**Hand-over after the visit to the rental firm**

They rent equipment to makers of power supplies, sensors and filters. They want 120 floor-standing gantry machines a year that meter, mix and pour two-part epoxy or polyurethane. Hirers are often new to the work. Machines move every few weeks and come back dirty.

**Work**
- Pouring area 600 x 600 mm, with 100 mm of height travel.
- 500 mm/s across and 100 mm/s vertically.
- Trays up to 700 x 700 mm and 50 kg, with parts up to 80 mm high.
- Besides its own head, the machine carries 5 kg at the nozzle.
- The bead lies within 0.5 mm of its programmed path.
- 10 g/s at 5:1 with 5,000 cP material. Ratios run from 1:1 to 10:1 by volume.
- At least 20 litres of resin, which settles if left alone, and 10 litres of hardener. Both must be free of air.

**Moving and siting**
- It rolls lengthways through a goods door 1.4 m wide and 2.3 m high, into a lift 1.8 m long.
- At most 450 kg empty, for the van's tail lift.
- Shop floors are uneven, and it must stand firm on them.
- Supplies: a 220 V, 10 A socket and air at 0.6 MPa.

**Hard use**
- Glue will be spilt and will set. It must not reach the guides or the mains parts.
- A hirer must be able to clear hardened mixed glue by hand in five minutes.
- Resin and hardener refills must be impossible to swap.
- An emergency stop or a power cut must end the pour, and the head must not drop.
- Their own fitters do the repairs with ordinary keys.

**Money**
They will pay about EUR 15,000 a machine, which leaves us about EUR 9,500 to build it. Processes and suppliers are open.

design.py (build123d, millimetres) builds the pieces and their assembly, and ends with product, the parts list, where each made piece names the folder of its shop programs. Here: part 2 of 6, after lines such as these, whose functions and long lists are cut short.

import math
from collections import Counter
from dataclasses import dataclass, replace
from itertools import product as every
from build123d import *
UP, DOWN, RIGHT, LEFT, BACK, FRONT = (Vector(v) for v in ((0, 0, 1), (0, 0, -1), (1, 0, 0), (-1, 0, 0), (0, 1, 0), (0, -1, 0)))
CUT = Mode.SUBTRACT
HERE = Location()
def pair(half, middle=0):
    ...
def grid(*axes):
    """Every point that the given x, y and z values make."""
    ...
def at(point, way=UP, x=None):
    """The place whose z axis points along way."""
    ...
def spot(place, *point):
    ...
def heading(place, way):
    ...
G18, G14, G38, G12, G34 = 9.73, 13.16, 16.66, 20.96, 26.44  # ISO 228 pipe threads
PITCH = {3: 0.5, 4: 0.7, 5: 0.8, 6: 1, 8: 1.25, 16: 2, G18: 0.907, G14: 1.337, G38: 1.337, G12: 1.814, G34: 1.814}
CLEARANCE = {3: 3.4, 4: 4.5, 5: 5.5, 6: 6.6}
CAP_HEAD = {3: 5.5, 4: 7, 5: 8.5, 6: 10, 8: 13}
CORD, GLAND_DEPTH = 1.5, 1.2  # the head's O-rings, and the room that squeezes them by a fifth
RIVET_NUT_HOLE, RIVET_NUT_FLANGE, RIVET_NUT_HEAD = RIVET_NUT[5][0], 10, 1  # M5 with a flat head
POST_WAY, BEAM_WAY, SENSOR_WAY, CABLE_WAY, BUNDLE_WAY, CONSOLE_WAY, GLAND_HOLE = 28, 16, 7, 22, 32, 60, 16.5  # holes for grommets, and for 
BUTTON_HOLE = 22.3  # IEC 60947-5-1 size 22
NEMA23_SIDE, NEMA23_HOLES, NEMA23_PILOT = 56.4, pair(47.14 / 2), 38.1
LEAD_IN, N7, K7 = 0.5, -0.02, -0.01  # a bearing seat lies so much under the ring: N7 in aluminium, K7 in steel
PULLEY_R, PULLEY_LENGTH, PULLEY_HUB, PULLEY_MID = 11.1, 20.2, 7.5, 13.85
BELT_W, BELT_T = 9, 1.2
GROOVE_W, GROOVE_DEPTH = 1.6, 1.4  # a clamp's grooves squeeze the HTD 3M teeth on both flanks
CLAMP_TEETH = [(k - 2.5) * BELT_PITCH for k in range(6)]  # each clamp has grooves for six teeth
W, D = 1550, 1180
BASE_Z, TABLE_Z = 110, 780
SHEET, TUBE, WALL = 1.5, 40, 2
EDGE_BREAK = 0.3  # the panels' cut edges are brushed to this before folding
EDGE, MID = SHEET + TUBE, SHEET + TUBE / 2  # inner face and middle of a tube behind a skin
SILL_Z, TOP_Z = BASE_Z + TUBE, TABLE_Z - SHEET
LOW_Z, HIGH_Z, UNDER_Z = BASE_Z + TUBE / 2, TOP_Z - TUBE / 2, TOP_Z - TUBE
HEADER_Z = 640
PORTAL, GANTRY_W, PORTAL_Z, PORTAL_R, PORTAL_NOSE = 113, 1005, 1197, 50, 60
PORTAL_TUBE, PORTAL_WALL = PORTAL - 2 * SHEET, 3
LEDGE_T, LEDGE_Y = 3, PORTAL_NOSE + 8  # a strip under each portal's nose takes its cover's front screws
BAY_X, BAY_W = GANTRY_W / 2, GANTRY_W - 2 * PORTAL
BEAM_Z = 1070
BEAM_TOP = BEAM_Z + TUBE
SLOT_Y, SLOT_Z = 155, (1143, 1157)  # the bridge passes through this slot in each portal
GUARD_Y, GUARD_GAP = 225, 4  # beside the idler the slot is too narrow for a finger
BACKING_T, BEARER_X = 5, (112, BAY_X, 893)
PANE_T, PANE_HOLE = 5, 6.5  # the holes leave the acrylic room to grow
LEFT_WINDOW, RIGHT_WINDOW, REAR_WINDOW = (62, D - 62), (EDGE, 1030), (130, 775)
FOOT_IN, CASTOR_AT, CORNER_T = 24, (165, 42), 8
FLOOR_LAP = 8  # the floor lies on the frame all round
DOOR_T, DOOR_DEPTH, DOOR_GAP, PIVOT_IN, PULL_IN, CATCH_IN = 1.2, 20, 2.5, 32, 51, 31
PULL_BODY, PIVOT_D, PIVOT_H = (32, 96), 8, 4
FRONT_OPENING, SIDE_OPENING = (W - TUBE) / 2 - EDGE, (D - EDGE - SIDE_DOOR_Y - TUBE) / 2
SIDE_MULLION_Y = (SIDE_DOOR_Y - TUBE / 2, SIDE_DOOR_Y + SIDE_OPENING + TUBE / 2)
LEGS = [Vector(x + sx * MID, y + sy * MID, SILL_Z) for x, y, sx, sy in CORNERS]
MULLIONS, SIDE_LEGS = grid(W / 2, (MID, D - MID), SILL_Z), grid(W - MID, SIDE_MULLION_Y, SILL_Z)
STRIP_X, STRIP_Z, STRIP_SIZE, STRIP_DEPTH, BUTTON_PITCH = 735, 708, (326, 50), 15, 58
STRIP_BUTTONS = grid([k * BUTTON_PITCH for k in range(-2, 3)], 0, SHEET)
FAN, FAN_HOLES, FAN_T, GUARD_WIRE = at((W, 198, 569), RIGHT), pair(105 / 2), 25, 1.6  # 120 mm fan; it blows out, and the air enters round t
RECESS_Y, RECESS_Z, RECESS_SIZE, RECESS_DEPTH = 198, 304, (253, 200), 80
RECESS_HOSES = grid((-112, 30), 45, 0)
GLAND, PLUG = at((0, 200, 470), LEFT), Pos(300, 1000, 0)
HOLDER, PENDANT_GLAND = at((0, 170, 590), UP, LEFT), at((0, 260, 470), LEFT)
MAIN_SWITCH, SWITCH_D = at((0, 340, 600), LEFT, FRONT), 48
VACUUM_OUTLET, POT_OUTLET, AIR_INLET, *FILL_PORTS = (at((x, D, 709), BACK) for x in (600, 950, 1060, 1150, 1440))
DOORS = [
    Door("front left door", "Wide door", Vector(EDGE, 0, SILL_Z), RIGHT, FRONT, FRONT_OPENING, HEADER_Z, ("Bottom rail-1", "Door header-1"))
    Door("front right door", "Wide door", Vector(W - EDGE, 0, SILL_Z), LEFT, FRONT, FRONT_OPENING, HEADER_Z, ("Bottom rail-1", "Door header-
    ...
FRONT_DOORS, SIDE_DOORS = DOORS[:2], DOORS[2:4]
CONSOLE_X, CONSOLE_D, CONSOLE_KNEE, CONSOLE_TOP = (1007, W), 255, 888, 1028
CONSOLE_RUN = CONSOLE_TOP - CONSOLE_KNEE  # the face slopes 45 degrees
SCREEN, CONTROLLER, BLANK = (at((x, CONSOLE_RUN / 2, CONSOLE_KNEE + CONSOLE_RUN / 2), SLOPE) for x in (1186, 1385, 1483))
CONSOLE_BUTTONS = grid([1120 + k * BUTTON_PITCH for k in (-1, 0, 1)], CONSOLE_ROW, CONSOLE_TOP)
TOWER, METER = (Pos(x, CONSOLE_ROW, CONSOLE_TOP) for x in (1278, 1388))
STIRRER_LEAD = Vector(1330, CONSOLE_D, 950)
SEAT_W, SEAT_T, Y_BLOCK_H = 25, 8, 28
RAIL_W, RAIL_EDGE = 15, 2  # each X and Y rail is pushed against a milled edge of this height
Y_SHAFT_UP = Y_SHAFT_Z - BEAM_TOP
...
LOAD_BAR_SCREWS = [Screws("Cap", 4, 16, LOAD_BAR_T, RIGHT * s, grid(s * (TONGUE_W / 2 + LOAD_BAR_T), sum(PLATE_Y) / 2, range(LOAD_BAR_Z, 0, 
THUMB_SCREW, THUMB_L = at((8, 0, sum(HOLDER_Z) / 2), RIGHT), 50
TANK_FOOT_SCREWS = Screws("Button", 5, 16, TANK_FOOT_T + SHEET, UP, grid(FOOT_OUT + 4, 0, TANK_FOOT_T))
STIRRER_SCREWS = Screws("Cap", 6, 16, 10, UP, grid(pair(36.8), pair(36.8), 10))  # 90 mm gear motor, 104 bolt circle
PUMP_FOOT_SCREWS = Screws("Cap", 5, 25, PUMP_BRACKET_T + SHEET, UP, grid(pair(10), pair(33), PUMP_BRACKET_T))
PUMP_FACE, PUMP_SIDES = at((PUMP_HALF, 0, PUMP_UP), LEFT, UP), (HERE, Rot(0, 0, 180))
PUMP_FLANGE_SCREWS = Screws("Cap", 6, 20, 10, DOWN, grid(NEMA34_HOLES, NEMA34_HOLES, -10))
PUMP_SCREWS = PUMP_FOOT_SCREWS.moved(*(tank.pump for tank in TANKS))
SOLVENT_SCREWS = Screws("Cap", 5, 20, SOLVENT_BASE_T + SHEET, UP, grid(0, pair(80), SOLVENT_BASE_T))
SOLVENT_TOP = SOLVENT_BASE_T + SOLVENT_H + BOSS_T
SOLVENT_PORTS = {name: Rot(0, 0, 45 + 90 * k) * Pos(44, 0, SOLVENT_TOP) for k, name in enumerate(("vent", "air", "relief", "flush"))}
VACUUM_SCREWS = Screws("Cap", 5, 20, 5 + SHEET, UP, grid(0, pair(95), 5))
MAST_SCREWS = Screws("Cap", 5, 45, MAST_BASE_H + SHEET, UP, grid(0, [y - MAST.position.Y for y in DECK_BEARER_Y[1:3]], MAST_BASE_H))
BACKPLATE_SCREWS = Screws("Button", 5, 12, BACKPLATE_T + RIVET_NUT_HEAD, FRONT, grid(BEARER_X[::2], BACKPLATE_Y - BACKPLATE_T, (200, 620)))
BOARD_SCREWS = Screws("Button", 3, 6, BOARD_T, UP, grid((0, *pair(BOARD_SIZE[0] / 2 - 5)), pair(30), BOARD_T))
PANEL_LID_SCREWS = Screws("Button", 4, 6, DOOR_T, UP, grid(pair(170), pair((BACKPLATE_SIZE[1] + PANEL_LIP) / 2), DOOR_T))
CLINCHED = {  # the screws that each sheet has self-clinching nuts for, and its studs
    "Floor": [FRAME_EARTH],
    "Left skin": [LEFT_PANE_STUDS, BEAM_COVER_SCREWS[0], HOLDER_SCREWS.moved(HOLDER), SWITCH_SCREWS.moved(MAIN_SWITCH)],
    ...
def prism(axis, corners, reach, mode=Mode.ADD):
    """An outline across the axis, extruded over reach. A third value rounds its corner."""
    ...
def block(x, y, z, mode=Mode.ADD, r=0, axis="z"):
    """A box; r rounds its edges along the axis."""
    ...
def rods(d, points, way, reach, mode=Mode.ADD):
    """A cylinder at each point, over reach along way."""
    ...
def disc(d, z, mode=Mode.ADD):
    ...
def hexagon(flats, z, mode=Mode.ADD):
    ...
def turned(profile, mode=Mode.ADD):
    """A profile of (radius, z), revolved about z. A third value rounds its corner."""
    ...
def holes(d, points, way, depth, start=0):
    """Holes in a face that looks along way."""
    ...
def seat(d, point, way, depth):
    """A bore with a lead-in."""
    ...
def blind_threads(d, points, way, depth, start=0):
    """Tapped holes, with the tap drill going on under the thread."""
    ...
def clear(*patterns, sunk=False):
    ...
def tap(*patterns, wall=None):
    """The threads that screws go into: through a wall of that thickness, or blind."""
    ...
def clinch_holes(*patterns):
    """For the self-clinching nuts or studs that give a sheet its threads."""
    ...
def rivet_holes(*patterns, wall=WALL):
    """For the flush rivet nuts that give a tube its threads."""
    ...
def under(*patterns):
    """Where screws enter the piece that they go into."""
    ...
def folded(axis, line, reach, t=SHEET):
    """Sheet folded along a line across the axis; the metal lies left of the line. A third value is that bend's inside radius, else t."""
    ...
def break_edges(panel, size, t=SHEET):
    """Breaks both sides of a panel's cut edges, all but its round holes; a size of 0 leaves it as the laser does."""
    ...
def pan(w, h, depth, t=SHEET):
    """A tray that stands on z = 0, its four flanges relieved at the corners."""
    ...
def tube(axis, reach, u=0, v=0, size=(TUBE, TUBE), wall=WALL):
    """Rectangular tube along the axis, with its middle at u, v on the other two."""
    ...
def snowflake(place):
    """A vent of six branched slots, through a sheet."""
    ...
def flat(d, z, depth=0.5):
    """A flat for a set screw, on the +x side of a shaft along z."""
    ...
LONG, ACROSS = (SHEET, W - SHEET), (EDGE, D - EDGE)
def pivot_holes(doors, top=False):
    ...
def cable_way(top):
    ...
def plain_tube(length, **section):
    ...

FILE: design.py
def make_pump_rail():
    with BuildPart() as rail:
        tube("y", ACROSS, PUMP_X, LOW_Z, (2 * TUBE, TUBE))
        holes(RIVET_NUT_HOLE, under(PUMP_SCREWS), UP, WALL)
    return rail.part


def make_side_bottom_rail():
    with BuildPart() as rail:
        tube("y", ACROSS, W - MID, LOW_Z)
        pivot_holes(SIDE_DOORS)
        rivet_holes(CATCH_SCREWS.moved(*(door.catch for door in SIDE_DOORS)))
    return rail.part


def make_leg():
    return plain_tube(UNDER_Z - SILL_Z)


def make_mullion():
    return plain_tube(HEADER_Z - SILL_Z)


def make_door_header():
    with BuildPart() as header:
        tube("x", (EDGE, W - EDGE), MID, HEADER_Z + TUBE / 2)
        pivot_holes(FRONT_DOORS, top=True)
    return header.part


def make_front_top_rail():
    with BuildPart() as rail:
        tube("x", LONG, MID, HIGH_Z)
        rivet_holes(TABLE_SCREWS)
        cable_way(TOP_Z)
    return rail.part


def make_rear_top_rail():
    with BuildPart() as rail:
        tube("x", LONG, D - MID, HIGH_Z)
        rivet_holes(TABLE_SCREWS, DECK_SCREWS)
    return rail.part


def make_sill_rail():
    with BuildPart() as rail:
        tube("y", D - 2 * EDGE, MID, -TUBE / 2)
        rivet_holes(SILL_SCREWS)
    return rail.part


def make_side_top_rail():
    with BuildPart() as rail:
        tube("y", ACROSS, W - MID, HIGH_Z)
        rivet_holes(DECK_SCREWS)
        pivot_holes(SIDE_DOORS, top=True)
    return rail.part


def make_table_bearer():
    with BuildPart() as bearer:
        tube("y", ACROSS, 0, HIGH_Z - BACKING_T)
        rivet_holes(BACKING_SCREWS.moved(Pos(-BAY_X, 0, 0)))
    return bearer.part


def make_deck_bearer():
    with BuildPart() as bearer:
        tube("x", (GANTRY_W - SHEET, W - EDGE), 0, HIGH_Z)
        holes(RIVET_NUT_HOLE, grid([MAST.position.X, *(tank.x for tank in TANKS)], 0, TOP_Z), UP, WALL)
    return bearer.part


def make_upright():
    with BuildPart() as upright:
        tube("z", (SILL_Z + SHEET, UNDER_Z - BACKING_T), 0, BACKPLATE_Y + RIVET_NUT_HEAD + TUBE / 2)
        holes(RIVET_NUT_HOLE, under(BACKPLATE_SCREWS.moved(Pos(-BEARER_X[0], 0, 0))), FRONT, WALL)
    return upright.part


def make_portal_post():
    with BuildPart() as post:
        tube("z", (0, BEAM_Z - TOP_Z), size=(PORTAL_TUBE, TUBE), wall=PORTAL_WALL)
        holes(4, [(0, TUBE / 2, 20)], BACK, PORTAL_WALL)  # vent for welding
    return post.part


def make_left_beam():
    with BuildPart() as beam:
        tube("y", (SHEET, D - SHEET), PORTAL / 2, BEAM_Z + TUBE / 2, (PORTAL_TUBE, TUBE), PORTAL_WALL)
        rivet_holes(Y_BEARING_SCREWS.moved(Y_BEARINGS[0]), Y_IDLER_SCREWS.moved(Y_IDLERS[0]), wall=PORTAL_WALL)
    return beam.part


def make_right_beam():
    with BuildPart() as beam:
        tube("y", (SHEET, D - SHEET), GANTRY_W - PORTAL / 2, BEAM_Z + TUBE / 2, (PORTAL_TUBE, TUBE), PORTAL_WALL)
        rivet_holes(Y_BEARING_SCREWS.moved(Y_BEARINGS[1]), Y_IDLER_SCREWS.moved(Y_IDLERS[1]), Y_PLATE_SCREWS.moved(Y_MOTOR), wall=PORTAL_WALL)
        tap(SENSOR_SCREWS.moved(Y_SENSOR), wall=PORTAL_WALL)
        cable_way(BEAM_TOP)
    return beam.part


def make_rear_beam():
    return plain_tube(BAY_W + 2 * SHEET)


def make_rail_seat():
    length = 2 * (Y_STOP_FACE + STOP_L)
    with BuildPart() as bar:
        block(length, SEAT_W, (-SEAT_T, 0))
        block(length, (RAIL_W / 2, SEAT_W / 2), (0, RAIL_EDGE))
        tap(Y_RAIL_SCREWS, Y_STOP_SCREWS.moved(*Y_STOPS), wall=SEAT_T)
    return bar.part


def make_y_stop():
    with BuildPart() as stop:
        block(STOP_L, RAIL_W, (0, STOP_H))
        clear(Y_STOP_SCREWS)
    return stop.part


def make_corner_plate():
    with BuildPart() as plate:
        block((4, 215), (4, 80), CORNER_T, r=5)
        rods(16, [(FOOT_IN, FOOT_IN, 0)], UP, CORNER_T, CUT)
        tap(CASTOR_SCREWS.moved(Pos(*CASTOR_AT, -CORNER_T / 2)), wall=CORNER_T)
    return plate.part


# ==== Skins, table and doors


FLOOR_NUTS = under(PUMP_SCREWS, SOLVENT_SCREWS.moved(SOLVENT), VACUUM_SCREWS.moved(VACUUM))
BEARER_NUTS = under(TANK_FOOT_SCREWS.moved(*(tank.place * foot for tank in TANKS for foot in tank.feet[2:])), MAST_SCREWS.moved(MAST))


def make_floor():
    with BuildPart() as floor:
        block((EDGE - FLOOR_LAP, W - EDGE + FLOOR_LAP), (EDGE - FLOOR_LAP, D - EDGE + FLOOR_LAP), (SILL_Z, SILL_Z + SHEET))
        with Locations(*LEGS, *MULLIONS, *SIDE_LEGS):
            Box(TUBE + 2, TUBE + 2, 4 * SHEET, mode=CUT)
        with Locations(*(door.catch for door in DOORS)):
            Box(52, 18, 4 * SHEET, mode=CUT)
        holes(RIVET_NUT_FLANGE + 1, FLOOR_NUTS, DOWN, SHEET)
        holes(MAST_D + 1, [MAST.position], UP, TABLE_Z)
        clinch_holes(*CLINCHED["Floor"])
    return floor.part


def wide_openings():
    for left in (EDGE, (W + TUBE) / 2):
        block((left, left + FRONT_OPENING), (0, D), (SILL_Z, HEADER_Z), CUT, r=3, axis="y")


def make_front_skin(edge=EDGE_BREAK):
    with BuildPart() as skin:
        block((0, W), (0, SHEET), (BASE_Z, TOP_Z))
        for left in (0, GANTRY_W - PORTAL):  # the faces of the posts roll over into the portals' tops
            folded("x", [(PORTAL_NOSE, PORTAL_Z), (0, PORTAL_Z, PORTAL_R - SHEET), (0, UNDER_Z)], (left, left + PORTAL))
        wide_openings()
        block(pair(STRIP_SIZE[0] / 2, STRIP_X), (0, SHEET), pair(STRIP_SIZE[1] / 2, STRIP_Z), CUT, r=6, axis="y")
        break_edges(skin, edge)
    return skin.part


def make_rear_skin(edge=EDGE_BREAK):
    top = PORTAL_Z - SHEET
    with BuildPart() as skin:
        prism("y", [(0, BASE_Z), (W, BASE_Z), (W, TOP_Z), (GANTRY_W, TOP_Z), (GANTRY_W, top), (0, top)], (D - SHEET, D))
        block((PORTAL, GANTRY_W - PORTAL), (0, D), (top - 6, top), CUT)
        folded("x", [(D, BEAM_TOP), (D, top), (D - 20, top)], (PORTAL + 3, GANTRY_W - PORTAL - 3))
        wide_openings()
        block(REAR_WINDOW, (0, D), (TABLE_Z, BEAM_Z), CUT, r=15, axis="y")
        holes(BUTTON_HOLE, [port.position for port in (*FILL_PORTS, AIR_INLET, VACUUM_OUTLET, POT_OUTLET)], BACK, SHEET)
        clinch_holes(*CLINCHED["Rear skin"])
        break_edges(skin, edge)
    return skin.part


def portal_side(x, under):
    """The outer skin of a portal, notched at the top for the flange that carries the cover."""
    top = PORTAL_Z - SHEET
    prism("x", [(SHEET, under), (D - SHEET, under), (D - SHEET, top - 6), (PORTAL_NOSE, top - 6), (PORTAL_NOSE, top), (SHEET, top, PORTAL_R - SHEET)], x)


def make_left_skin(edge=EDGE_BREAK):
    with BuildPart() as skin:
        portal_side((0, SHEET), BASE_Z)
        folded("y", [(20, PORTAL_Z - SHEET), (0, PORTAL_Z - SHEET), (0, BEAM_TOP)], (PORTAL_NOSE + 2, D - SHEET))
        block((0, SHEET), LEFT_WINDOW, (TABLE_Z, BEAM_Z), CUT, r=3, axis="x")
        holes(GLAND_HOLE, [GLAND.position, PENDANT_GLAND.position], LEFT, SHEET)
        holes(SWITCH_D + 2, [MAIN_SWITCH.position], LEFT, SHEET)
        clinch_holes(*CLINCHED["Left skin"])
        break_edges(skin, edge)
    return skin.part


def make_portal_skin(edge=EDGE_BREAK):
    x = (GANTRY_W - SHEET, GANTRY_W)
    with BuildPart() as skin:
        portal_side(x, TOP_Z)
        folded("y", [(GANTRY_W, BEAM_TOP), (GANTRY_W, PORTAL_Z - SHEET), (GANTRY_W - 20, PORTAL_Z - SHEET)], (PORTAL_NOSE + 2, D - SHEET))
        block(x, RIGHT_WINDOW, (TABLE_Z + 24, BEAM_Z), CUT, r=5, axis="x")
        clinch_holes(*CLINCHED["Portal skin"])
        break_edges(skin, edge)
    return skin.part


def make_inner_skin(edge=EDGE_BREAK):
    top, lap, guard = PORTAL_Z - SHEET, BEAM_TOP - 8, SLOT_Z[1] - GUARD_GAP
    with BuildPart() as skin:
        prism("x", [(SHEET, TOP_Z), (32, TOP_Z), (32, lap, 3), (SHAFT_COVER_Y, lap), (SHAFT_COVER_Y, SLOT_Z[0]), (GUARD_Y, SLOT_Z[0]), (GUARD_Y, guard), (SLOT_Y, guard),
                    (SLOT_Y, PORTAL_Z), (PORTAL_NOSE + 0.5, PORTAL_Z), (PORTAL_NOSE + 0.5, top), (SHEET, top, PORTAL_R - SHEET)], (0, SHEET))
        break_edges(skin, edge)
    return skin.part


def make_right_skin(edge=EDGE_BREAK):
    x = (W - SHEET, W)
    with BuildPart() as skin:
        block(x, (SHEET, D - SHEET), (BASE_Z, TOP_Z))
        for y in SIDE_MULLION_Y:
            block(x, (y + TUBE / 2, y + TUBE / 2 + SIDE_OPENING), (SILL_Z, UNDER_Z), CUT, r=3, axis="x")
        block(x, pair(RECESS_SIZE[0] / 2, RECESS_Y), pair(RECESS_SIZE[1] / 2, RECESS_Z), CUT, r=3, axis="x")
        holes(114, [FAN.position], RIGHT, SHEET)
        clear(FAN_SCREWS.moved(FAN))
        break_edges(skin, edge)
    return skin.part


def make_strip_pan():
    with BuildPart() as tray:
        pan(STRIP_SIZE[0] + 2 * SHEET, STRIP_SIZE[1] + 2 * SHEET, STRIP_DEPTH)
        holes(BUTTON_HOLE, STRIP_BUTTONS, UP, SHEET)
        clinch_holes(*CLINCHED["Strip pan"])
    return tray.part


def make_button_strip(edge=EDGE_BREAK):
    with BuildPart() as strip:
        block(STRIP_SIZE[0] - 4, STRIP_SIZE[1] - 4, (0, SHEET), r=5)
        holes(BUTTON_HOLE, STRIP_BUTTONS, UP, SHEET)
        clear(STRIP_SCREWS)
        break_edges(strip, edge)
    return strip.part


def make_air_recess():
    with BuildPart() as recess:
        pan(RECESS_SIZE[0] + 2 * SHEET, RECESS_SIZE[1] + 2 * SHEET, RECESS_DEPTH)
        rods(BEAM_WAY, RECESS_HOSES, UP, (0, SHEET), CUT)
        clinch_holes(*CLINCHED["Air recess"])
    return recess.part


def make_table_backing():
    with BuildPart() as backing:
        block((BEARER_X[0] - 14, BEARER_X[2] + 14), (LEFT_WINDOW[0] + 3, LEFT_WINDOW[1] - 3), (TOP_Z - BACKING_T, TOP_Z), r=5)
        with Locations(*BACKING_SCREWS.points):
            CounterSinkHole(CLEARANCE[5] / 2, 11.2 / 2, counter_sink_angle=90)
        holes(CABLE_WAY, [TABLE_HOLE], UP, SHEET + BACKING_T)
        holes(60, grid([x for out in (95, 195, 295) for x in pair(out, BAY_X)], range(140, 941, 100), TOP_Z), UP, BACKING_T)  # they lighten it between the bearers
        tap(BOX_SCREWS, TABLE_EDGE_SCREWS, wall=BACKING_T)
    return backing.part


def make_table(edge=EDGE_BREAK):
    with BuildPart() as table:
        block(pair(BAY_W / 2 - 0.5, BAY_X), (0, D - 2), (TOP_Z, TABLE_Z))
        holes(CABLE_WAY, [TABLE_HOLE], UP, SHEET)
        clear(TABLE_SCREWS, TABLE_EDGE_SCREWS, BOX_SCREWS)
        break_edges(table, edge)
    return table.part


def make_sill(edge=EDGE_BREAK):
    with BuildPart() as sill:
        block((2, PORTAL), D - 2 * EDGE - 1, (0, SHEET))
        clear(SILL_SCREWS)
        break_edges(sill, edge)
    return sill.part


def make_deck(edge=EDGE_BREAK):
    with BuildPart() as deck:
        block((GANTRY_W + 0.5, W), (0, D), (TOP_Z, TABLE_Z), r=2)
        for tank in TANKS:
            holes(2 * tank.r + 4, [tank.place.position], UP, SHEET)
            holes(CABLE_WAY, [(*tank.hose_hole, TABLE_Z)], UP, SHEET)
        holes(RIVET_NUT_FLANGE + 1, BEARER_NUTS, DOWN, SHEET)
        holes(CONSOLE_WAY, [CONSOLE_HOLE], UP, SHEET)
        holes(MAST_D + 1, [MAST.position], UP, SHEET)
        clinch_holes(*CLINCHED["Deck"])
        holes(BUNDLE_WAY, [BUNDLE_HOLE, SERVICE_HOLE], UP, SHEET)
        clear(DECK_SCREWS, CONSOLE_SCREWS)
        break_edges(deck, edge)
    return deck.part


PANE_Z = (TABLE_Z + 3, BEAM_Z - 0.5)


def pane_holes(studs):
    holes(PANE_HOLE, studs.points, studs.way, PANE_T)


def make_left_pane():
    with BuildPart() as pane:
        block((SHEET, SHEET + PANE_T), (EDGE + 1, D - EDGE - 1), PANE_Z)
        pane_holes(LEFT_PANE_STUDS)
    return pane.part


def make_right_pane():
    with BuildPart() as pane:
        block((GANTRY_W - SHEET - PANE_T, GANTRY_W - SHEET), (EDGE + 0.5, RIGHT_WINDOW[1] + 24), PANE_Z)
        pane_holes(RIGHT_PANE_STUDS)
    return pane.part


def make_rear_pane():
    with BuildPart() as pane:
        block((REAR_WINDOW[0] - 16, REAR_WINDOW[1] + 16), (D - SHEET - PANE_T, D - SHEET), PANE_Z)
        pane_holes(REAR_PANE_STUDS)
    return pane.part


def door_leaf(door):
    """The face lies on z = 0, and the pivots at -x."""
    w, h = door.opening - 2 * DOOR_GAP, door.top - SILL_Z - 2 * DOOR_GAP
    with BuildPart() as leaf:
        pan(w, h, DOOR_DEPTH, DOOR_T)
        block(pair(PULL_BODY[0] / 2 + 0.2, w / 2 - PULL_IN), PULL_BODY[1] + 0.4, (0, DOOR_T), CUT)
        rods(PIVOT_D + 0.4, [(PIVOT_IN - w / 2, 0, DOOR_DEPTH / 2)], BACK, h, CUT)
    return leaf.part


def make_wide_door():
    return door_leaf(FRONT_DOORS[0])


def make_side_door():
    return door_leaf(SIDE_DOORS[0])


def make_cover_ledge():
    with BuildPart() as ledge:
        block((22, PORTAL - 2 * SHEET), (PORTAL_R - LEDGE_Y, 6), LEDGE_T, r=2)
        rods(LEDGE_SCREWS.d, [(p.X, 0, 0) for p in LEDGE_SCREWS.points[:2]], UP, LEDGE_T, CUT)
    return ledge.part


def beam_cover(front_screws):
    with BuildPart() as cover:
        block((0, PORTAL - 2 * SHEET - 1), (PORTAL_NOSE + 0.5, D), (PORTAL_Z - SHEET, PORTAL_Z))
        folded("y", [(PORTAL, SLOT_Z[1]), (PORTAL, PORTAL_Z), (PORTAL / 2, PORTAL_Z)], (SLOT_Y + 1, D - 2))
        clear(BEAM_COVER_SCREWS[0], front_screws)
    return cover.part


def make_left_beam_cover(edge=EDGE_BREAK):
    with BuildPart() as cover:
        add(beam_cover(LEDGE_SCREWS[:2]))
        break_edges(cover, edge)
    return cover.part


def make_right_beam_cover(edge=EDGE_BREAK):
    with BuildPart() as cover:
        add(beam_cover(LEDGE_SCREWS[1:2]))
        mirror(about=Plane.YZ.offset(BAY_X), mode=Mode.REPLACE)
        block(pair(20, CHAIN_X), (0, CHAIN_RISE_Y + 24), (PORTAL_Z - SHEET, PORTAL_Z), CUT, r=6)  # the axis cables come up here; the cover comes off round them
        clinch_holes(*CLINCHED["Right beam cover"])
        break_edges(cover, edge)
    return cover.part


def make_shaft_cover(edge=EDGE_BREAK):
    with BuildPart() as cover:
        folded("x", [(D, PORTAL_Z), (SHAFT_COVER_Y, PORTAL_Z), (SHAFT_COVER_Y, BOX_TOP + 2)], pair(BAY_W / 2 - 0.5, BAY_X))
        folded("x", [(SHAFT_COVER_Y, BEAM_TOP), (SHAFT_COVER_Y, BOX_TOP - 2), (D - EDGE - 3, BOX_TOP - 2)], (PORTAL + 0.5, BOX_X - 1))  # it shuts the shaft in from below
        clear(SHAFT_COVER_SCREWS)
        break_edges(cover, edge)
    return cover.part


def make_motor_box(edge=EDGE_BREAK):
    with BuildPart() as box:
        folded("z", [(BOX_X, D - EDGE - 1), (BOX_X, BOX_Y), (GANTRY_W - 8, BOX_Y)], (TABLE_Z + 4, BOX_TOP - 4))
        folded("x", [(BOX_Y - 20, TABLE_Z), (BOX_Y + SHEET, TABLE_Z), (BOX_Y + SHEET, BOX_TOP - SHEET), (SHAFT_COVER_Y - 1, BOX_TOP - SHEET)], (BOX_X + 6, GANTRY_W - PORTAL - 1))
        folded("y", [(BOX_X - 20, TABLE_Z), (BOX_X + SHEET, TABLE_Z), (BOX_X + SHEET, TABLE_Z + 20)], (BOX_Y + 8, D - EDGE - 1))
        block((GANTRY_W - PORTAL - 1, GANTRY_W), (BOX_Y, D), (BEAM_Z - 1, BOX_TOP), CUT)
        break_edges(box, edge)
        snowflake(at((895, BOX_Y, 955), FRONT))
        clear(BOX_SCREWS)
    return box.part


def make_pendant_holder():
    with BuildPart() as holder:
        folded("y", [(0, 90), (0, 0), (50, 0), (50, 36)], 108)
        folded("z", [(50, 57.5), (0, 57.5), (0, -57.5), (50, -57.5)], (3.5, 60))  # closed ends: the pendant leaves only upward
        block((20, 60), 10, (0, 40), CUT, r=4.5)  # the lead slips out with the pendant
        clear(HOLDER_SCREWS)
    return holder.part


# ==== Console


def make_console_shell(edge=EDGE_BREAK):
    with BuildPart() as shell:
        folded("x", [(CONSOLE_D, CONSOLE_TOP), (CONSOLE_RUN, CONSOLE_TOP), (0, CONSOLE_KNEE), (0, TABLE_Z)], CONSOLE_X)
        for place, w, h in ((SCREEN, 192, 138), (CONTROLLER, 53, 81), (METER, 45, 45)):  # panel cut-outs; the meter's is IEC 61554
            with Locations(place):
                Box(w, h, 4 * SHEET, mode=CUT)
        with BuildSketch(Plane(BLANK)) as knockout:  # the spare opening's blank hangs on four tabs
            Rectangle(53, 81)
            Rectangle(50, 78, mode=CUT)
            Rectangle(3, 90, mode=CUT)
            Rectangle(60, 3, mode=CUT)
        extrude(knockout.sketch, 2 * SHEET, both=True, mode=CUT)
        break_edges(shell, edge)
        holes(BUTTON_HOLE, CONSOLE_BUTTONS + [TOWER.position], UP, SHEET)
        clinch_holes(*CLINCHED["Console shell"])
    return shell.part


def make_console_left_side(edge=EDGE_BREAK):
    x, rear, mitre = CONSOLE_X[0], CONSOLE_D - SHEET, SHEET * math.tan(math.radians(22.5))
    with BuildPart() as side:
        prism("x", [(SHEET, TABLE_Z + 3.5), (rear - 3.5, TABLE_Z + 3.5), (rear - 3.5, CONSOLE_TOP - SHEET), (CONSOLE_RUN + mitre, CONSOLE_TOP - SHEET, SHEET),
                    (SHEET, CONSOLE_KNEE - mitre, SHEET)], (x, x + SHEET))
        folded("y", [(x, TABLE_Z + 20), (x, TABLE_Z), (x + 70, TABLE_Z)], (SHEET, rear - 3.5))
        folded("z", [(x + 20, rear), (x, rear), (x, rear - 20)], (TABLE_Z + 3.5, CONSOLE_TOP - SHEET))
        clinch_holes(*CLINCHED["Console left side"])
        break_edges(side, edge)
    return side.part


def make_console_right_side(edge=EDGE_BREAK):
    with BuildPart() as side:
        add(make_console_left_side(edge))
        mirror(about=Plane.YZ.offset(sum(CONSOLE_X) / 2), mode=Mode.REPLACE)
    return side.part

def make_console_back(edge=EDGE_BREAK):
    with BuildPart() as back:
        block(CONSOLE_X, (CONSOLE_D - SHEET, CONSOLE_D), (TABLE_Z + 0.5, CONSOLE_TOP - 2))
        holes(GLAND_HOLE, [STIRRER_LEAD], BACK, SHEET)
        clear(CONSOLE_BACK_SCREWS)
        break_edges(back, edge)
    return back.part


# ==== Y drive

Y_SHAFT_END = [(6, Y_SHOULDER - LEAD_IN), (6 - LEAD_IN / 2, Y_SHOULDER), (5.005, Y_SHOULDER), (5.005, Y_SHOULDER + Y_JOURNAL - LEAD_IN), (5 - LEAD_IN, Y_SHOULDER + Y_JOURNAL), (0, Y_SHOULDER + Y_JOURNAL)]


def make_cross_shaft():
    with BuildPart() as shaft:
        turned([(r, -z) for r, z in Y_SHAFT_END[::-1]] + Y_SHAFT_END)  # k6 journals for 6000 bearings
        for z, way in Y_PULLEYS:
            flat(12, pair(6, z - way * (PULLEY_MID - PULLEY_HUB / 2)))
    return shaft.part


def make_bearing_block():
    with BuildPart() as housing:
        block(54, (-Y_SHAFT_UP, Y_BEARING_SCREWS.grip - Y_SHAFT_UP), (-14, 0))
        seat(26 + N7, (0, 0, 0), UP, 8)  # 6000 bearing
        disc(22, (-14, 0), CUT)
        clear(Y_BEARING_SCREWS)
    return housing.part


def make_idler_bracket():
    with BuildPart() as bracket:
        block((-20, 0), 74, (0, 8))
        block((-20, 0), 26, (0, 32))
        with BuildSketch() as slots:  # they set the belt's tension
            with Locations(*((p.X, p.Y) for p in Y_IDLER_SCREWS.points)):
                SlotOverall(12, 6.4, rotation=90)
        extrude(slots.sketch, 8, mode=CUT)
        tap(IDLER_AXLE.moved(Y_IDLER_AT))
    return bracket.part


def motor_face(place, t, play=0.1):
    """The pilot bore and the four threads of a NEMA 23 flange."""
    seat(NEMA23_PILOT + play, place.position, heading(place, DOWN), t)
    tap(MOTOR_SCREWS.moved(place), wall=t)


def make_y_motor_plate():
    with BuildPart() as plate:
        block(66, (-32, 82), (0, 8), r=4)
        motor_face(HERE, 8)
        with BuildSketch() as slots:  # they set the belt's tension
            with Locations(*((p.X, p.Y) for p in Y_PLATE_SCREWS.points)):
                SlotOverall(10, CLEARANCE[5], rotation=90)
        extrude(slots.sketch, 8, mode=CUT)
    return plate.part


def make_y_belt_clamp(teeth=CLAMP_TEETH):
    with BuildPart() as clamp:
        block(CLAMP_W, 40, (-8, 0), r=2)
        block(BELT_W + 1, 40, (-BELT_T, 0), CUT)
        for y in teeth:
            block(CLAMP_W, pair(GROOVE_W / 2, y), (-BELT_T - GROOVE_DEPTH, 0), CUT)
        tap(Y_CLAMP_SCREWS, wall=8)
    return clamp.part


# ==== Bridge


def make_bridge_base(edge=EDGE_BREAK):
    with BuildPart() as base:
        block(GANTRY_W - 50, BASE_Y, (BASE_UNDER, BASE_TOP), r=4)
        block(X_RAIL_LENGTH + 6, (COVER_SLOT[0], -RAIL_EDGE), (BASE_UNDER, BASE_TOP), CUT, r=4)  # the lower X blocks run in this slot
        break_edges(base, edge, BASE_T)
        clear(Y_BLOCK_SCREWS.moved(*Y_BLOCKS), BEAM_SCREWS, POST_SCREWS.moved(COVER_POST))
        holes(Y_CLAMP_HOLE, Y_CLAMP_SCREWS.moved(*Y_CLAMPS).points, UP, BASE_T, Y_CLAMP_WASHER_T)
        for points, way in Y_BUFFERS:
            blind_threads(4, points, way, BUFFER_STUD + 1.5)
    return base.part


def make_bridge_beam():
    with BuildPart() as beam:
        block(BEAM_X, (-RAIL_EDGE, BEAM_REAR), BEAM_H)
        block(BEAM_X, (BEAM_FACE, BEAM_REAR - BEAM_WALL), BEAM_H - 2 * BEAM_WALL, CUT)
        block(BEAM_X, (-RAIL_EDGE, 0), X_SEAT_W, CUT)  # one milled seat for both rails, with an edge for each
        block((X_WINDOW, BEAM_X[1] + 10), (BEAM_REAR - BEAM_WALL, BEAM_REAR), X_WINDOW_H, CUT, r=X_WINDOW_R, axis="y")
        tap(BEAM_SCREWS, TOP_COVER_SCREWS, TOW_SCREWS, wall=BEAM_WALL)
        tap(X_RAIL_SCREWS.moved(*X_RAILS), SENSOR_SCREWS.moved(X_SENSOR), X_MOTOR_SCREWS.moved(X_MOTOR), BUFFER_POST_SCREW.moved(*BUFFER_POSTS), wall=BEAM_FACE)
        with BuildSketch(Plane(X_IDLER_AT)) as slot:  # it sets the belt's tension
            SlotCenterToCenter(2 * X_TAKE_UP, CLEARANCE[5])
        extrude(slot.sketch, -BEAM_FACE, mode=CUT)
        holes(X_PULLEY_WAY, [(X_MOTOR_X, 0, 0)], FRONT, BEAM_FACE)
        holes(BEAM_WAY, [(X_SENSOR_WAY[0], 0, 0)], FRONT, BEAM_FACE)
        holes(BEAM_WAY, [(X_SENSOR_WAY[1], BEAM_REAR, 0)], BACK, BEAM_WALL)
    return beam.part


def make_x_motor_plate():  # it sets the motor back, into line with the belt
    with BuildPart() as plate:
        block(56, 56, (0, X_PLATE_T), r=4)
        disc(NEMA23_PILOT + 0.3, (0, X_PLATE_T), CUT)
        clear(X_MOTOR_SCREWS)
    return plate.part


def make_idler_nut():  # it can't turn in the beam, so one key from the front sets the belt
    with BuildPart() as plate:
        block(20, (BEAM_FACE, BEAM_FACE + IDLER_NUT_T), BEAM_H - 2 * BEAM_WALL - 1.5, r=2, axis="y")
        holes(X_IDLER_AXLE.d, [(0, BEAM_FACE, 0)], FRONT, IDLER_NUT_T)
    return plate.part


def make_buffer_post():  # the seat's edge keeps it from turning
    with BuildPart() as post:
        block(BUFFER_POST_W, (COVER_FRONT + SHEET, 0), (15, X_SEAT_W / 2))
        rods(4, [(0, X_BUFFER_Y, X_BUFFER_Z)], RIGHT, BUFFER_POST_W, CUT)
        clear(BUFFER_POST_SCREW, sunk=True)
        tap(FRONT_COVER_SCREW)
    return post.part


def make_cover_post():
    with BuildPart() as post:
        prism("x", [(0, 0), (9, 0), (9, COVER_POST_H), (0, COVER_POST_H, 2)], 22)
        tap(POST_SCREWS, SEAM_SCREWS)
    return post.part


def front_cover(side, edge):
    seam, end = COVER_SEAM + side * 0.25, side * COVER_HALF
    with BuildPart() as cover:
        folded("z", [(seam, COVER_FRONT), (end, COVER_FRONT), (end, COVER_SLOT[1] - 0.5)][::side], (BASE_TOP + 3, COVER_TOP - 3.5))
        folded("x", [(COVER_SLOT[0], COVER_TOP), (COVER_FRONT, COVER_TOP), (COVER_FRONT, 0)], (seam, end - side * 3.5))
        clear(FRONT_COVER_SCREW.moved(*BUFFER_POSTS), SEAM_SCREWS.moved(COVER_POST))
        break_edges(cover, edge)
    return cover.part


def make_bridge_front_cover(edge=EDGE_BREAK):
    return front_cover(1, edge)


def make_bridge_end_cover(edge=EDGE_BREAK):
    return front_cover(-1, edge)


def make_bridge_top_cover(edge=EDGE_BREAK):
    under = BASE_TOP + 3
    with BuildPart() as cover:
        folded("y", [(COVER_HALF, under), (COVER_HALF, COVER_TOP), (-COVER_HALF, COVER_TOP), (-COVER_HALF, under)], (COVER_SLOT[1], COVER_REAR - 3.5))
        folded("x", [(COVER_REAR, under), (COVER_REAR, COVER_TOP), (0, COVER_TOP)], 2 * COVER_HALF - 7)
        holes(CABLE_WAY, [COVER_HOLE], UP, SHEET)
        clear(TOP_COVER_SCREWS, TOW_SCREWS)
        clinch_holes(*CLINCHED["Bridge top cover"])
        break_edges(cover, edge)
    return cover.part


def make_tow_bracket():
    top, x = PORTAL_Z + CHAIN_TOP - BRIDGE_Z, CHAIN_X - BAY_X
    with BuildPart() as bracket:
        folded("y", [(360, COVER_TOP), (x - 28, COVER_TOP), (x - 28, top), (x + 24, top)], (-8, 30), BRACKET_T)
        clear(TOW_SCREWS, Y_CHAIN.towed.moved(BRIDGE.inverse()))
    return bracket.part


# ==== Carriage and Z unit


def make_saddle():
    with BuildPart() as saddle:
        block(CARRIAGE_W, (-SADDLE_T, 0), (-47.5, SADDLE_TOP))
        clear(X_BLOCK_SCREWS.moved(*X_BLOCKS), JAW_SCREWS, sunk=True)
        tap(SADDLE_SCREWS.moved(SADDLE.inverse()))
        holes(DOWEL_D, [spot(SADDLE.inverse(), p) for p in DOWELS], UP, DOWEL_IN + 1)
    return saddle.part


def make_belt_jaw(teeth=CLAMP_TEETH):
    with BuildPart() as jaw:
        block(CLAMP_W, (0, JAW_DEPTH), (PULLEY_R - 8, PULLEY_R))
        for x in teeth:
            block(pair(GROOVE_W / 2, x), (0, JAW_DEPTH), (PULLEY_R - GROOVE_DEPTH, PULLEY_R), CUT)
        tap(JAW_SCREWS)
        tap(JAW_PLATE_SCREWS, wall=8)
    return jaw.part


def make_belt_jaw_plate():
    with BuildPart() as plate:
        block(JAW_PLATE_W, (JAW_HEEL[0], JAW_DEPTH), (PULLEY_R + BELT_T, PULLEY_R + BELT_T + JAW_PLATE_T))
        block(JAW_PLATE_W, JAW_HEEL, (PULLEY_R, PULLEY_R + BELT_T))  # the screws draw this heel down on the jaw, beside the belt
        clear(JAW_PLATE_SCREWS)
    return plate.part


def make_carriage_top():
    with BuildPart() as top:
        block(CARRIAGE_W, TOP_Y, (0, TOP_T))
        block(60, (84, 148), (0, TOP_T), CUT, r=10)
        seat(26 + N7, (0, 0, TOP_T), UP, TOP_T - Z_SHOULDER)  # a pair of 7000 bearings
        disc(22, (0, TOP_T), CUT)
        holes(SENSOR_WAY, [Z_SENSOR_HOLE], UP, TOP_T)
        clear(SADDLE_SCREWS, Z_BASE_SCREWS, sunk=True)
        holes(DOWEL_SLIP, DOWELS, DOWN, TOP_T)
        tap(RETAINER_SCREWS, Z_BACK_SCREWS)
        blind_threads(5, Z_PLATE_SCREWS.points, UP, 10, Z_PLATE_T + Z_STANDOFF)
    return top.part


def make_z_base():
    with BuildPart() as base:
        block(CARRIAGE_W, Z_BASE_Y, (-Z_BASE_H, 0))
        tap(Z_RAIL_SCREWS.moved(Z_RAIL), SENSOR_SCREWS.moved(Z_SENSOR), wall=10)
        tap(Z_BASE_SCREWS, Z_FOOT_SCREWS, *CHEEK_SCREWS)
        holes(7, JAW_SCREWS.moved(SADDLE).points, BACK, SADDLE.position.Y)  # the belt jaw's screws come out here, and the X belt is drawn out sideways with its jaw
    return base.part


def make_z_foot():
    with BuildPart() as foot:
        block(80, (-18, Z_BASE_Y[1]), (-Z_FOOT_T, 0), r=3)
        seat(22 + N7, (0, 0, -Z_FOOT_T), DOWN, 7)  # 608 bearing
        disc(18, (-Z_FOOT_T, 0), CUT)
        clear(Z_FOOT_SCREWS.moved(Pos(0, 0, Z_BASE_H)), sunk=True)
    return foot.part


def make_z_slide():
    with BuildPart() as slide:
        block(80, SLIDE_Y, SLIDE_Z)
        clear(Z_BLOCK_SCREWS.moved(*Z_BLOCKS), sunk=True)
        tap(NUT_BLOCK_SCREWS, wall=8)
    return slide.part


def make_nut_block():
    inner, outer = pair(5, EAR_X[1])
    with BuildPart() as housing:
        prism("z", [(-outer, EAR_Y), (-inner, EAR_Y), (-inner, -18, 5.5), (inner, -18, 5.5), (inner, EAR_Y), (outer, EAR_Y), (outer, SLIDE_Y[0]), (-outer, SLIDE_Y[0])], NUT_Z)
        seat(24.1, (0, 0, NUT_Z[1]), UP, NUT_Z[1] - NUT_Z[0])
        clear(NUT_BLOCK_SCREWS, sunk=True)
        tap(BALL_NUT_SCREWS, EAR_SCREWS)
    return housing.part


def make_bearing_retainer():
    with BuildPart() as retainer:
        block(40, 40, (0, RETAINER_T), r=4)
        disc(22, (0, RETAINER_T), CUT)
        clear(RETAINER_SCREWS.moved(Pos(0, 0, -Z_PAIR_TOP)))
    return retainer.part


def make_z_motor_plate():
    with BuildPart() as plate:
        block(CARRIAGE_W - 4, (-24, 165), (Z_PLATE_TOP - Z_PLATE_T, Z_PLATE_TOP), r=4)
        motor_face(Z_MOTOR, Z_PLATE_T, 1.1)  # the motor is pulled back in this play to tension the belt
        rods(7, SADDLE_SCREWS.points, UP, (0, Z_PLATE_TOP), CUT)  # for the key: the Z unit lifts off whole
        holes(20, [(0, 0, Z_PLATE_TOP)], UP, Z_PLATE_T)
        rods(SENSOR_WAY, [Z_SENSOR_HOLE], UP, (0, Z_PLATE_TOP), CUT)
        clear(Z_PLATE_SCREWS)
        tap(BRAKE_SCREWS, wall=Z_PLATE_T)
    return plate.part


def make_z_back():
    top = X_CHAIN.place.position.Z + CHAIN_TOP - CARRIAGE_Z
    y = TOP_Y[1] + BRACKET_T
    with BuildPart() as back:
        folded("x", [(y, 0), (y, top), (y + 38, top)], (1 - CARRIAGE_W / 2, 0), BRACKET_T)  # its flange tows the X chain
        block((0, CARRIAGE_W / 2 - 1), (TOP_Y[1], y), (0, top - 22))
        clear(Z_BACK_SCREWS, X_CHAIN.towed.moved(CARRIAGE.inverse()))
    return back.part


def make_z_hood(edge=EDGE_BREAK):
    with BuildPart() as hood:
        folded("x", [(HOOD_Y[1], HOOD_REAR_TOP), (HOOD_Y[0], HOOD_FRONT_TOP, HOOD_R - SHEET), (HOOD_Y[0], HOOD_UNDER)], CARRIAGE_W)
        for x in EAR_X:  # slots behind the head plate
            block(pair(7, x), pair(5, HOOD_Y[0]), (HOOD_UNDER - 10, NUT_Z[1] + Z_RANGE[1] + 5), CUT, r=3, axis="y")
        break_edges(hood, edge)
    return hood.part


def make_z_cheek(edge=EDGE_BREAK):
    with BuildPart() as cheek:
        prism("x", [(HOOD_Y[0], HOOD_UNDER), (Z_BASE_Y[1], HOOD_UNDER), (Z_BASE_Y[1], 0), (HOOD_Y[1], 0), (HOOD_Y[1], HOOD_REAR_TOP), (HOOD_Y[0], HOOD_FRONT_TOP, HOOD_R)], SHEET)
        snowflake(at((0, 76, 55), RIGHT))
        break_edges(cheek, edge)
        clear(CHEEK_SCREWS[0].moved(Pos(-(CARRIAGE_W + SHEET) / 2, 0, 0)))
    return cheek.part


# ==== Mixing head


def make_head_plate():
    wide, slim = PLATE_W / 2, TONGUE_W / 2
    with BuildPart() as plate:
        prism("y", [(-slim, HOLDER_Z[0]), (slim, HOLDER_Z[0]), (slim, 10, 10), (wide, 10, 6), (wide, PLATE_TOP, 6), (-wide, PLATE_TOP, 6), (-wide, 10, 6), (-slim, 10, 10)], PLATE_Y)
        clear(EAR_SCREWS.moved(HEAD.inverse() * CARRIAGE), TUBE_HOLDER_SCREWS)
        tap(STAND_SCREWS, CLIP_SCREW.moved(*HOSE_CLIPS), wall=8)
        tap(*LOAD_BAR_SCREWS)
    return plate.part


def make_motor_stand():
    with BuildPart() as stand:
        block(60, (-30, PLATE_Y[0]), (MANIFOLD_H, STAND_TOP))
        block(50, (-30, 20), STAND_ROOM, CUT, r=8.5, axis="y")
        seat(NEMA23_PILOT + 0.1, (0, 0, STAND_TOP), UP, STAND_TOP - STAND_ROOM[1] + 1)
        seat(SLEEVE_D, (0, 0, MANIFOLD_H), DOWN, STAND_ROOM[0] - MANIFOLD_H)
        tap(MOTOR_SCREWS.moved(at((0, 0, STAND_TOP), DOWN)))
        tap(MANIFOLD_SCREWS)
        clear(STAND_SCREWS, sunk=True)
    return stand.part


def make_bearing_sleeve():  # pressed into the stand; its end centres the manifold
    lip, bore = SLEEVE_BORES
    with BuildPart() as housing:
        solid_of(SLEEVE_PROFILE)
        seat(bore, (0, 0, SLEEVE_Z[0]), DOWN, SLEEVE_FLOOR - SLEEVE_Z[0])
        disc(lip, SLEEVE_Z, CUT)
    return housing.part


def make_manifold():
    with BuildPart() as manifold:
        block(MANIFOLD_W, MANIFOLD_D, (0, MANIFOLD_H), r=2)
        seat(SLEEVE_D, (0, 0, MANIFOLD_H), UP, MANIFOLD_H - SLEEVE_Z[0] + 0.5)
        seat(NOSE_PILOT, (0, 0, 0), DOWN, NOSE_RECESS)
        disc(SHAFT_WAY + 0.5, (0, MANIFOLD_H), CUT)
        holes(WEEP_D, [(0, MANIFOLD_D / 2, PASSAGE_Z)], BACK, MANIFOLD_D / 2)  # what passes a worn seal runs out here, under the bearings
        for way in (LEFT, RIGHT):  # one passage a component, plugged at its outer end
            mouth = [way * (MANIFOLD_W / 2) + UP * PASSAGE_Z]
            holes(GALLERY_D, mouth, way, GALLERY_DEPTH)
            with Locations(at(mouth[0] - way * (GALLERY_DEPTH + 0.15 * GALLERY_D), -way)):
                Cone(GALLERY_D / 2, 0.1, 0.3 * GALLERY_D, mode=CUT)  # the drill's point
            holes(PLUG_D, mouth, way, PLUG_DEPTH)
        holes(PASSAGE, grid(pair(VALVE_X), 0, MANIFOLD_H), UP, MANIFOLD_H - PASSAGE_Z)
        holes(PASSAGE, grid(OUTLETS, 0, 0), DOWN, OUTLET_DEPTH)
        holes(PASSAGE, [SOLVENT_PORT], BACK, MANIFOLD_D / 2)
        holes(5, [SOLVENT_PORT], BACK, 6)
        tap(NOSE_SCREWS, FRONT_PLATE_SCREW)
        clear(VALVE_SCREWS.moved(*VALVES), MANIFOLD_SCREWS, sunk=True)
    return manifold.part


def make_front_plate():
    with BuildPart() as plate:
        block(30, (-MANIFOLD_D / 2 - GLAND_T, -MANIFOLD_D / 2), (0.5, MANIFOLD_H - 0.5), r=2, axis="y")
        clear(FRONT_PLATE_SCREW)
    return plate.part


def make_valve_body():
    with BuildPart() as body:
        block(VALVE_W, 40, (0, VALVE_H))
        seat(14, (0, 0, VALVE_H), UP, 5)  # rod seal
        disc(VALVE_BORE, (0, VALVE_H), CUT)
        turned([(0, 0), *SEAT_BORE, (0, SEAT_H)], CUT)  # gland for an O-ring 13 x 1.5, lead-in, and bore for the seat, which the manifold holds in
        holes(round(G18 - PITCH[G18], 1), [(VALVE_W / 2, 0, INLET_Z)], RIGHT, VALVE_W / 2)
        holes(G18, [(VALVE_W / 2, 0, INLET_Z)], RIGHT, 8.5)
        tap(VALVE_SCREWS, CYLINDER_SCREWS)
    return body.part


def solid_of(profile):
    """An outer profile, closed to the axis and revolved."""
    turned([(0, profile[0][1]), *profile, (0, profile[-1][1])])


def relief(d, z):
    """A groove down to d, for a clip or for a thread to end in."""
    turned([(d / 2, z[0]), (d, z[0]), (d, z[1]), (d / 2, z[1])], CUT)


def make_valve_seat():
    with BuildPart() as ring:
        solid_of(SEAT_PROFILE)
        with Locations((0, 0, SEAT_H)):
            CounterSinkHole(PASSAGE / 2, SEAT_CONE / 2, counter_sink_angle=90)
        relief(SEAT_D - 2 * GLAND_DEPTH, SEAT_GROOVE)  # O-ring 9 x 1.5: nothing passes round the seat
    return ring.part


def make_valve_needle():
    with BuildPart() as needle:
        solid_of(NEEDLE_PROFILE)
        relief(3, NEEDLE_NECK)
        rods(2, [(0, 0, TOMMY_Z)], RIGHT, 8, CUT)  # for a tommy bar
    return needle.part


def make_gland_plate():
    with BuildPart() as plate:
        block(VALVE_W, VALVE_W, (0, GLAND_T), r=2)
        disc(7, (0, GLAND_T), CUT)
        clear(CYLINDER_SCREWS.moved(Pos(0, 0, -VALVE_H)))
    return plate.part


def make_valve_post():
    with BuildPart() as post:
        disc(7.5, (0, POST_H))
        disc(CLEARANCE[4], (0, POST_H), CUT)
    return post.part


def make_mixer_nose():
    with BuildPart() as nose:  # M30 x 1.5 for the mixing tube's nut
        solid_of(NOSE_PROFILE + PILOT_PROFILE)
        relief(NOSE_ROOT, NOSE_RELIEF)
        relief(BELL_D - 2 * GLAND_DEPTH, BELL_GROOVE)  # O-ring 22 x 1.5
        seat(SEAL_D, (0, 0, NOSE_END), DOWN, SEAL_H)
        disc(SHAFT_WAY, (NOSE_END, NOSE_TOP), CUT)
        ports = grid(OUTLETS, 0, NOSE_TOP)
        holes(PASSAGE, ports, UP, NOSE_TOP - NOSE_END)
        holes(PORT_GLAND_D, ports, UP, PORT_GLAND_DEPTH)
        clear(NOSE_SCREWS)
    return nose.part


def make_tube_nut():
    with BuildPart() as nut:  # its knurl is left off
        solid_of(NUT_PROFILE)
        for d, z in NUT_BORES:
            disc(d, (z, 0), CUT)
    return nut.part


def make_mixer_shaft():
    low, high = MIXER_SHAFT_Z
    with BuildPart() as shaft:
        solid_of(MIXER_SHAFT_PROFILE)
        flat(6, (high - 10, high))
        flat(6, (low, low + 11), 1)  # drives the mixing element
    return shaft.part


def make_load_bar():  # the upper three holes are for its screws, the lower two for the load; turned over, it fits the other side
    with BuildPart() as bar:
        block((0, LOAD_BAR_T), PLATE_Y, LOAD_BAR_L)
        block((0.5, LOAD_BAR_T), (LOAD_BAR_FRONT, PLATE_Y[0]), LOAD_BAR_L)  # clear of the tube holder
        holes(CLEARANCE[4], grid(LOAD_BAR_T, sum(PLATE_Y) / 2, range(-2 * LOAD_BAR_PITCH, 2 * LOAD_BAR_PITCH + 1, LOAD_BAR_PITCH)), RIGHT, LOAD_BAR_T)
    return bar.part


def make_tube_holder():
    with BuildPart() as holder:
        prism("z", [(-TONGUE_W / 2, -16, 4), (TONGUE_W / 2, -16, 4), (TONGUE_W / 2, PLATE_Y[0]), (-TONGUE_W / 2, PLATE_Y[0])], HOLDER_Z)
        disc(16.2, HOLDER_Z, CUT)
        block(16.2, (-16, 0), HOLDER_Z, CUT)  # open to the front: the tube is changed without a tool
        tap(TUBE_HOLDER_SCREWS)
        rods(4, [(0, 0, THUMB_SCREW.position.Z)], RIGHT, (0, TONGUE_W), CUT)
    return holder.part


# ==== Tanks, pumps and mast


def tank_shell(tank):
    with BuildPart() as shell:
        disc(2 * tank.r, TANK_Z)
        disc(2 * (tank.r - TANK_WALL), TANK_Z, CUT)
    return shell.part


def tank_bottom(tank):
    with BuildPart() as bottom:
        disc(2 * tank.r, (-TANK_BOTTOM_T, 0))
        disc(24, (-TANK_BOTTOM_T, 0), CUT)
    return bottom.part


def make_outlet_boss():
    with BuildPart() as boss:
        disc(50, (0, BOSS_T))
        disc(G34, (0, BOSS_T), CUT)
    return boss.part


def swing_slots(tank, t):
    with BuildSketch() as slots:
        with Locations(*(swing * Pos(10, 0, -SWING_Z) for swing in tank.swings)):
            SlotCenterToCenter(20, 9)
    extrude(slots.sketch, t, mode=CUT)

def tank_flange(tank):
    with BuildPart() as flange:
        disc(2 * (tank.r + TANK_RIM), (0, FLANGE_T))
        disc(2 * tank.r + 0.4, (0, FLANGE_T), CUT)
        inner, outer = (tank.r + out for out in GASKET_GROOVE)
        turned([(inner, FLANGE_T), (inner, FLANGE_T - GASKET_DEPTH), (outer, FLANGE_T - GASKET_DEPTH), (outer, FLANGE_T)], CUT)
        swing_slots(tank, FLANGE_T)
    return flange.part


def tank_band(tank):
    with BuildPart() as band:
        disc(2 * (tank.r + BAND_T), (0, BAND_H))
        disc(2 * tank.r, (0, BAND_H), CUT)
    return band.part


def tank_lid(tank, edge):
    with BuildPart() as lid:
        disc(2 * (tank.r + TANK_RIM), (0, LID_T))
        swing_slots(tank, LID_T)
        break_edges(lid, edge, LID_T)
        for name, (x, y) in tank.ports.items():
            holes(G38 if name == "fill" else G14, [(x, y, LID_T)], UP, LID_T)
        if tank is TANK_A:
            disc(18, (0, LID_T), CUT)
    return lid.part


def make_shell_a():
    return tank_shell(TANK_A)


def make_shell_b():
    return tank_shell(TANK_B)


def make_bottom_a():
    return tank_bottom(TANK_A)


def make_bottom_b():
    return tank_bottom(TANK_B)


def make_flange_a():
    return tank_flange(TANK_A)


def make_flange_b():
    return tank_flange(TANK_B)


def make_band_a():
    return tank_band(TANK_A)


def make_band_b():
    return tank_band(TANK_B)


def make_lid_a(edge=EDGE_BREAK):
    return tank_lid(TANK_A, edge)


def make_lid_b(edge=EDGE_BREAK):
    return tank_lid(TANK_B, edge)


def make_swing_lug():
    root = -SWING_OUT - 0.1  # the shell curves away beside the bolt
    with BuildPart() as lug:
        prism("y", [(root, -16), (11, -9, 8), (11, 9, 8), (root, 16)], LUG_T)
        rods(8.2, [(0, 0, 0)], BACK, LUG_T, CUT)
    return lug.part


def make_tank_foot():
    with BuildPart() as foot:
        folded("y", [(0, 35), (0, 0), (FOOT_OUT + 14, 0)], 24, TANK_FOOT_T)
        clear(TANK_FOOT_SCREWS)
    return foot.part


def make_stirrer_pad():
    with BuildPart() as pad:
        block(92, 92, (-STIRRER_PAD_T, 0), r=6)
        seat(26, (0, 0, 0), UP, 2 * STIRRER_SEAL_H + 1)  # two seals 15 x 26 x 5, back to back: one for pressure, one for vacuum
        disc(18, (-STIRRER_PAD_T, 0), CUT)
        tap(STIRRER_SCREWS)  # blind, so that none passes the seal by
    return pad.part


def make_stirrer_shaft():
    with BuildPart() as shaft:
        disc(15, (STIRRER_END, STIRRER_JOINT - 1))
        flat(15, (STIRRER_JOINT - 18, STIRRER_JOINT), 1)
        flat(15, (STIRRER_END, STIRRER_END + 50), 2)
    return shaft.part


def make_paddle():
    with BuildPart() as paddle:
        prism("x", [(-85, 0, 20), (85, 0, 20), (85, 140, 5), (60, 140, 5), (60, 40, 10), (-60, 40, 10), (-60, 140, 5), (-85, 140, 5)], (0, 3))
    return paddle.part


def make_solvent_base():
    with BuildPart() as base:
        block(2 * SOLVENT_R + 12, 184, (0, SOLVENT_BASE_T), r=20)
        clear(SOLVENT_SCREWS)
    return base.part


def make_solvent_shell():
    with BuildPart() as shell:
        disc(2 * SOLVENT_R, (0, SOLVENT_H))
        disc(2 * (SOLVENT_R - SOLVENT_WALL), (0, SOLVENT_H), CUT)
    return shell.part


def make_solvent_top():
    with BuildPart() as top:
        disc(2 * SOLVENT_R, (0, BOSS_T))
        disc(G34, (0, BOSS_T), CUT)
        rods(G14, [spot(port, 0, 0, -SOLVENT_TOP) for port in SOLVENT_PORTS.values()], UP, (0, BOSS_T), CUT)
    return top.part


def make_dip_pipe():  # the air on the solvent drives it up this pipe
    with BuildPart() as pipe:
        disc(18, (6 - SOLVENT_H, 0))
        disc(18 - 2 * SOLVENT_WALL, (-SOLVENT_H, 0), CUT)
    return pipe.part


def make_pump_bracket():  # one housing for motor and pump: both pilots are bored in one pass
    wide, high = PUMP_TUBE
    with BuildPart() as bracket:
        block(2 * PUMP_HALF, 96, (0, high))
        block(wide - 2 * PUMP_BRACKET_T, 96, (PUMP_BRACKET_T, high - PUMP_BRACKET_T), CUT)
        for side in PUMP_SIDES:
            seat(PUMP_PILOT, (side * PUMP_FACE).position, heading(side, RIGHT), PUMP_WALL)
            tap(PUMP_FLANGE_SCREWS.moved(side * PUMP_FACE), wall=PUMP_WALL)
        clear(PUMP_FOOT_SCREWS)
        rods(10, PUMP_FOOT_SCREWS.points, UP, (0, high), CUT)  # for those screws and their driver
    return bracket.part


def make_valve_plate():
    with BuildPart() as plate:
        block(*VALVE_PLATE_SIZE, (-SHEET, 0), r=5)
        clinch_holes(*CLINCHED["Valve plate"])
    return plate.part


def make_mast():
    with BuildPart() as mast:
        disc(MAST_D, (SILL_Z - 10 - TABLE_Z, MAST_TOP - TABLE_Z))  # it runs on through the floor, which takes its moment
    return mast.part


def make_mast_base():
    front, rear = (p.Y for p in MAST_SCREWS.points)
    with BuildPart() as base:
        block(30, (front - 10, rear + 10), (0, MAST_BASE_H), r=3)
        seat(MAST_D + 0.2, (0, 0, MAST_BASE_H), UP, MAST_BASE_H)
        holes(5, [(15, 0, MAST_BASE_H / 2)], RIGHT, 15)
        clear(MAST_SCREWS)
    return base.part


# ==== Electrics


def make_backplate():
    x, y = (size / 2 for size in BACKPLATE_SIZE)
    back, rim = -BACKPLATE_T, PANEL_DEPTH - BACKPLATE_T
    with BuildPart() as plate:
        folded("x", [(-y - PANEL_LIP, rim), (-y, rim), (-y, back), (y, back), (y, rim), (y + PANEL_LIP, rim)], 2 * x - 7)
        folded("y", [(-x, PANEL_DEPTH), (-x, back), (x, back), (x, PANEL_DEPTH)], 2 * y - 7)
        holes(BUNDLE_WAY, PANEL_WAYS, RIGHT, BACKPLATE_T)
        holes(GLAND_HOLE, [gland.position for gland in PANEL_GLANDS], LEFT, BACKPLATE_T)
        clear(BACKPLATE_SCREWS.moved(PANEL.inverse()))
        clinch_holes(*CLINCHED["Backplate"], BOARD_SCREWS.moved(BOARD))
    return plate.part


def make_panel_lid():
    with BuildPart() as lid:
        block(BACKPLATE_SIZE[0] / 2 - 0.5, BACKPLATE_SIZE[1] + 2 * PANEL_LIP, (0, DOOR_T), r=3)
        with BuildSketch() as vents:  # too narrow for a finger
            with GridLocations(20, 470, 16, 2):
                SlotOverall(36, 4, rotation=90)
        extrude(vents.sketch, DOOR_T, mode=CUT)
        clear(PANEL_LID_SCREWS)
    return lid.part


def make_output_board():
    with BuildPart() as board:
        block(*BOARD_SIZE, (0, BOARD_T))
        holes(3.2, BOARD_SCREWS.points, UP, BOARD_T)
    return board.part


# ==== Standard parts and bought units


def screw(kind, d, length):
    with BuildPart() as piece:
        shank = [(0, -length), (0.38 * d, -length), (d / 2, 0.12 * d - length)]
        top = {"Cap": d, "Button": 0.55 * d}.get(kind, 0)
        head = {
            "Cap": [(d / 2, 0), (CAP_HEAD[d] / 2, 0), (CAP_HEAD[d] / 2, 0.9 * d), (0.45 * CAP_HEAD[d], top)],
            "Button": [(d / 2, 0), (0.95 * d, 0), (0.95 * d, 0.1 * d), (0.75 * d, 0.36 * d), (0.42 * d, top)],
            "Countersunk": [(d / 2, -0.62 * d), (1.12 * d, top)],
            "Set": [(d / 2, top)],
        }[kind]
        turned(shank + head + [(0, top)])
        hexagon(d * (0.8 if kind == "Cap" else 0.55), (top - d / 2, top), CUT)
    return piece.part


def sleeve(bore, outside, length):
    with BuildPart() as piece:
        disc(outside, (0, length))
        disc(bore, (0, length), CUT)
    return piece.part


def nut(d, flats, height):
    with BuildPart() as piece:
        hexagon(flats, (0, height))
        disc(d, (0, height), CUT)
    return piece.part
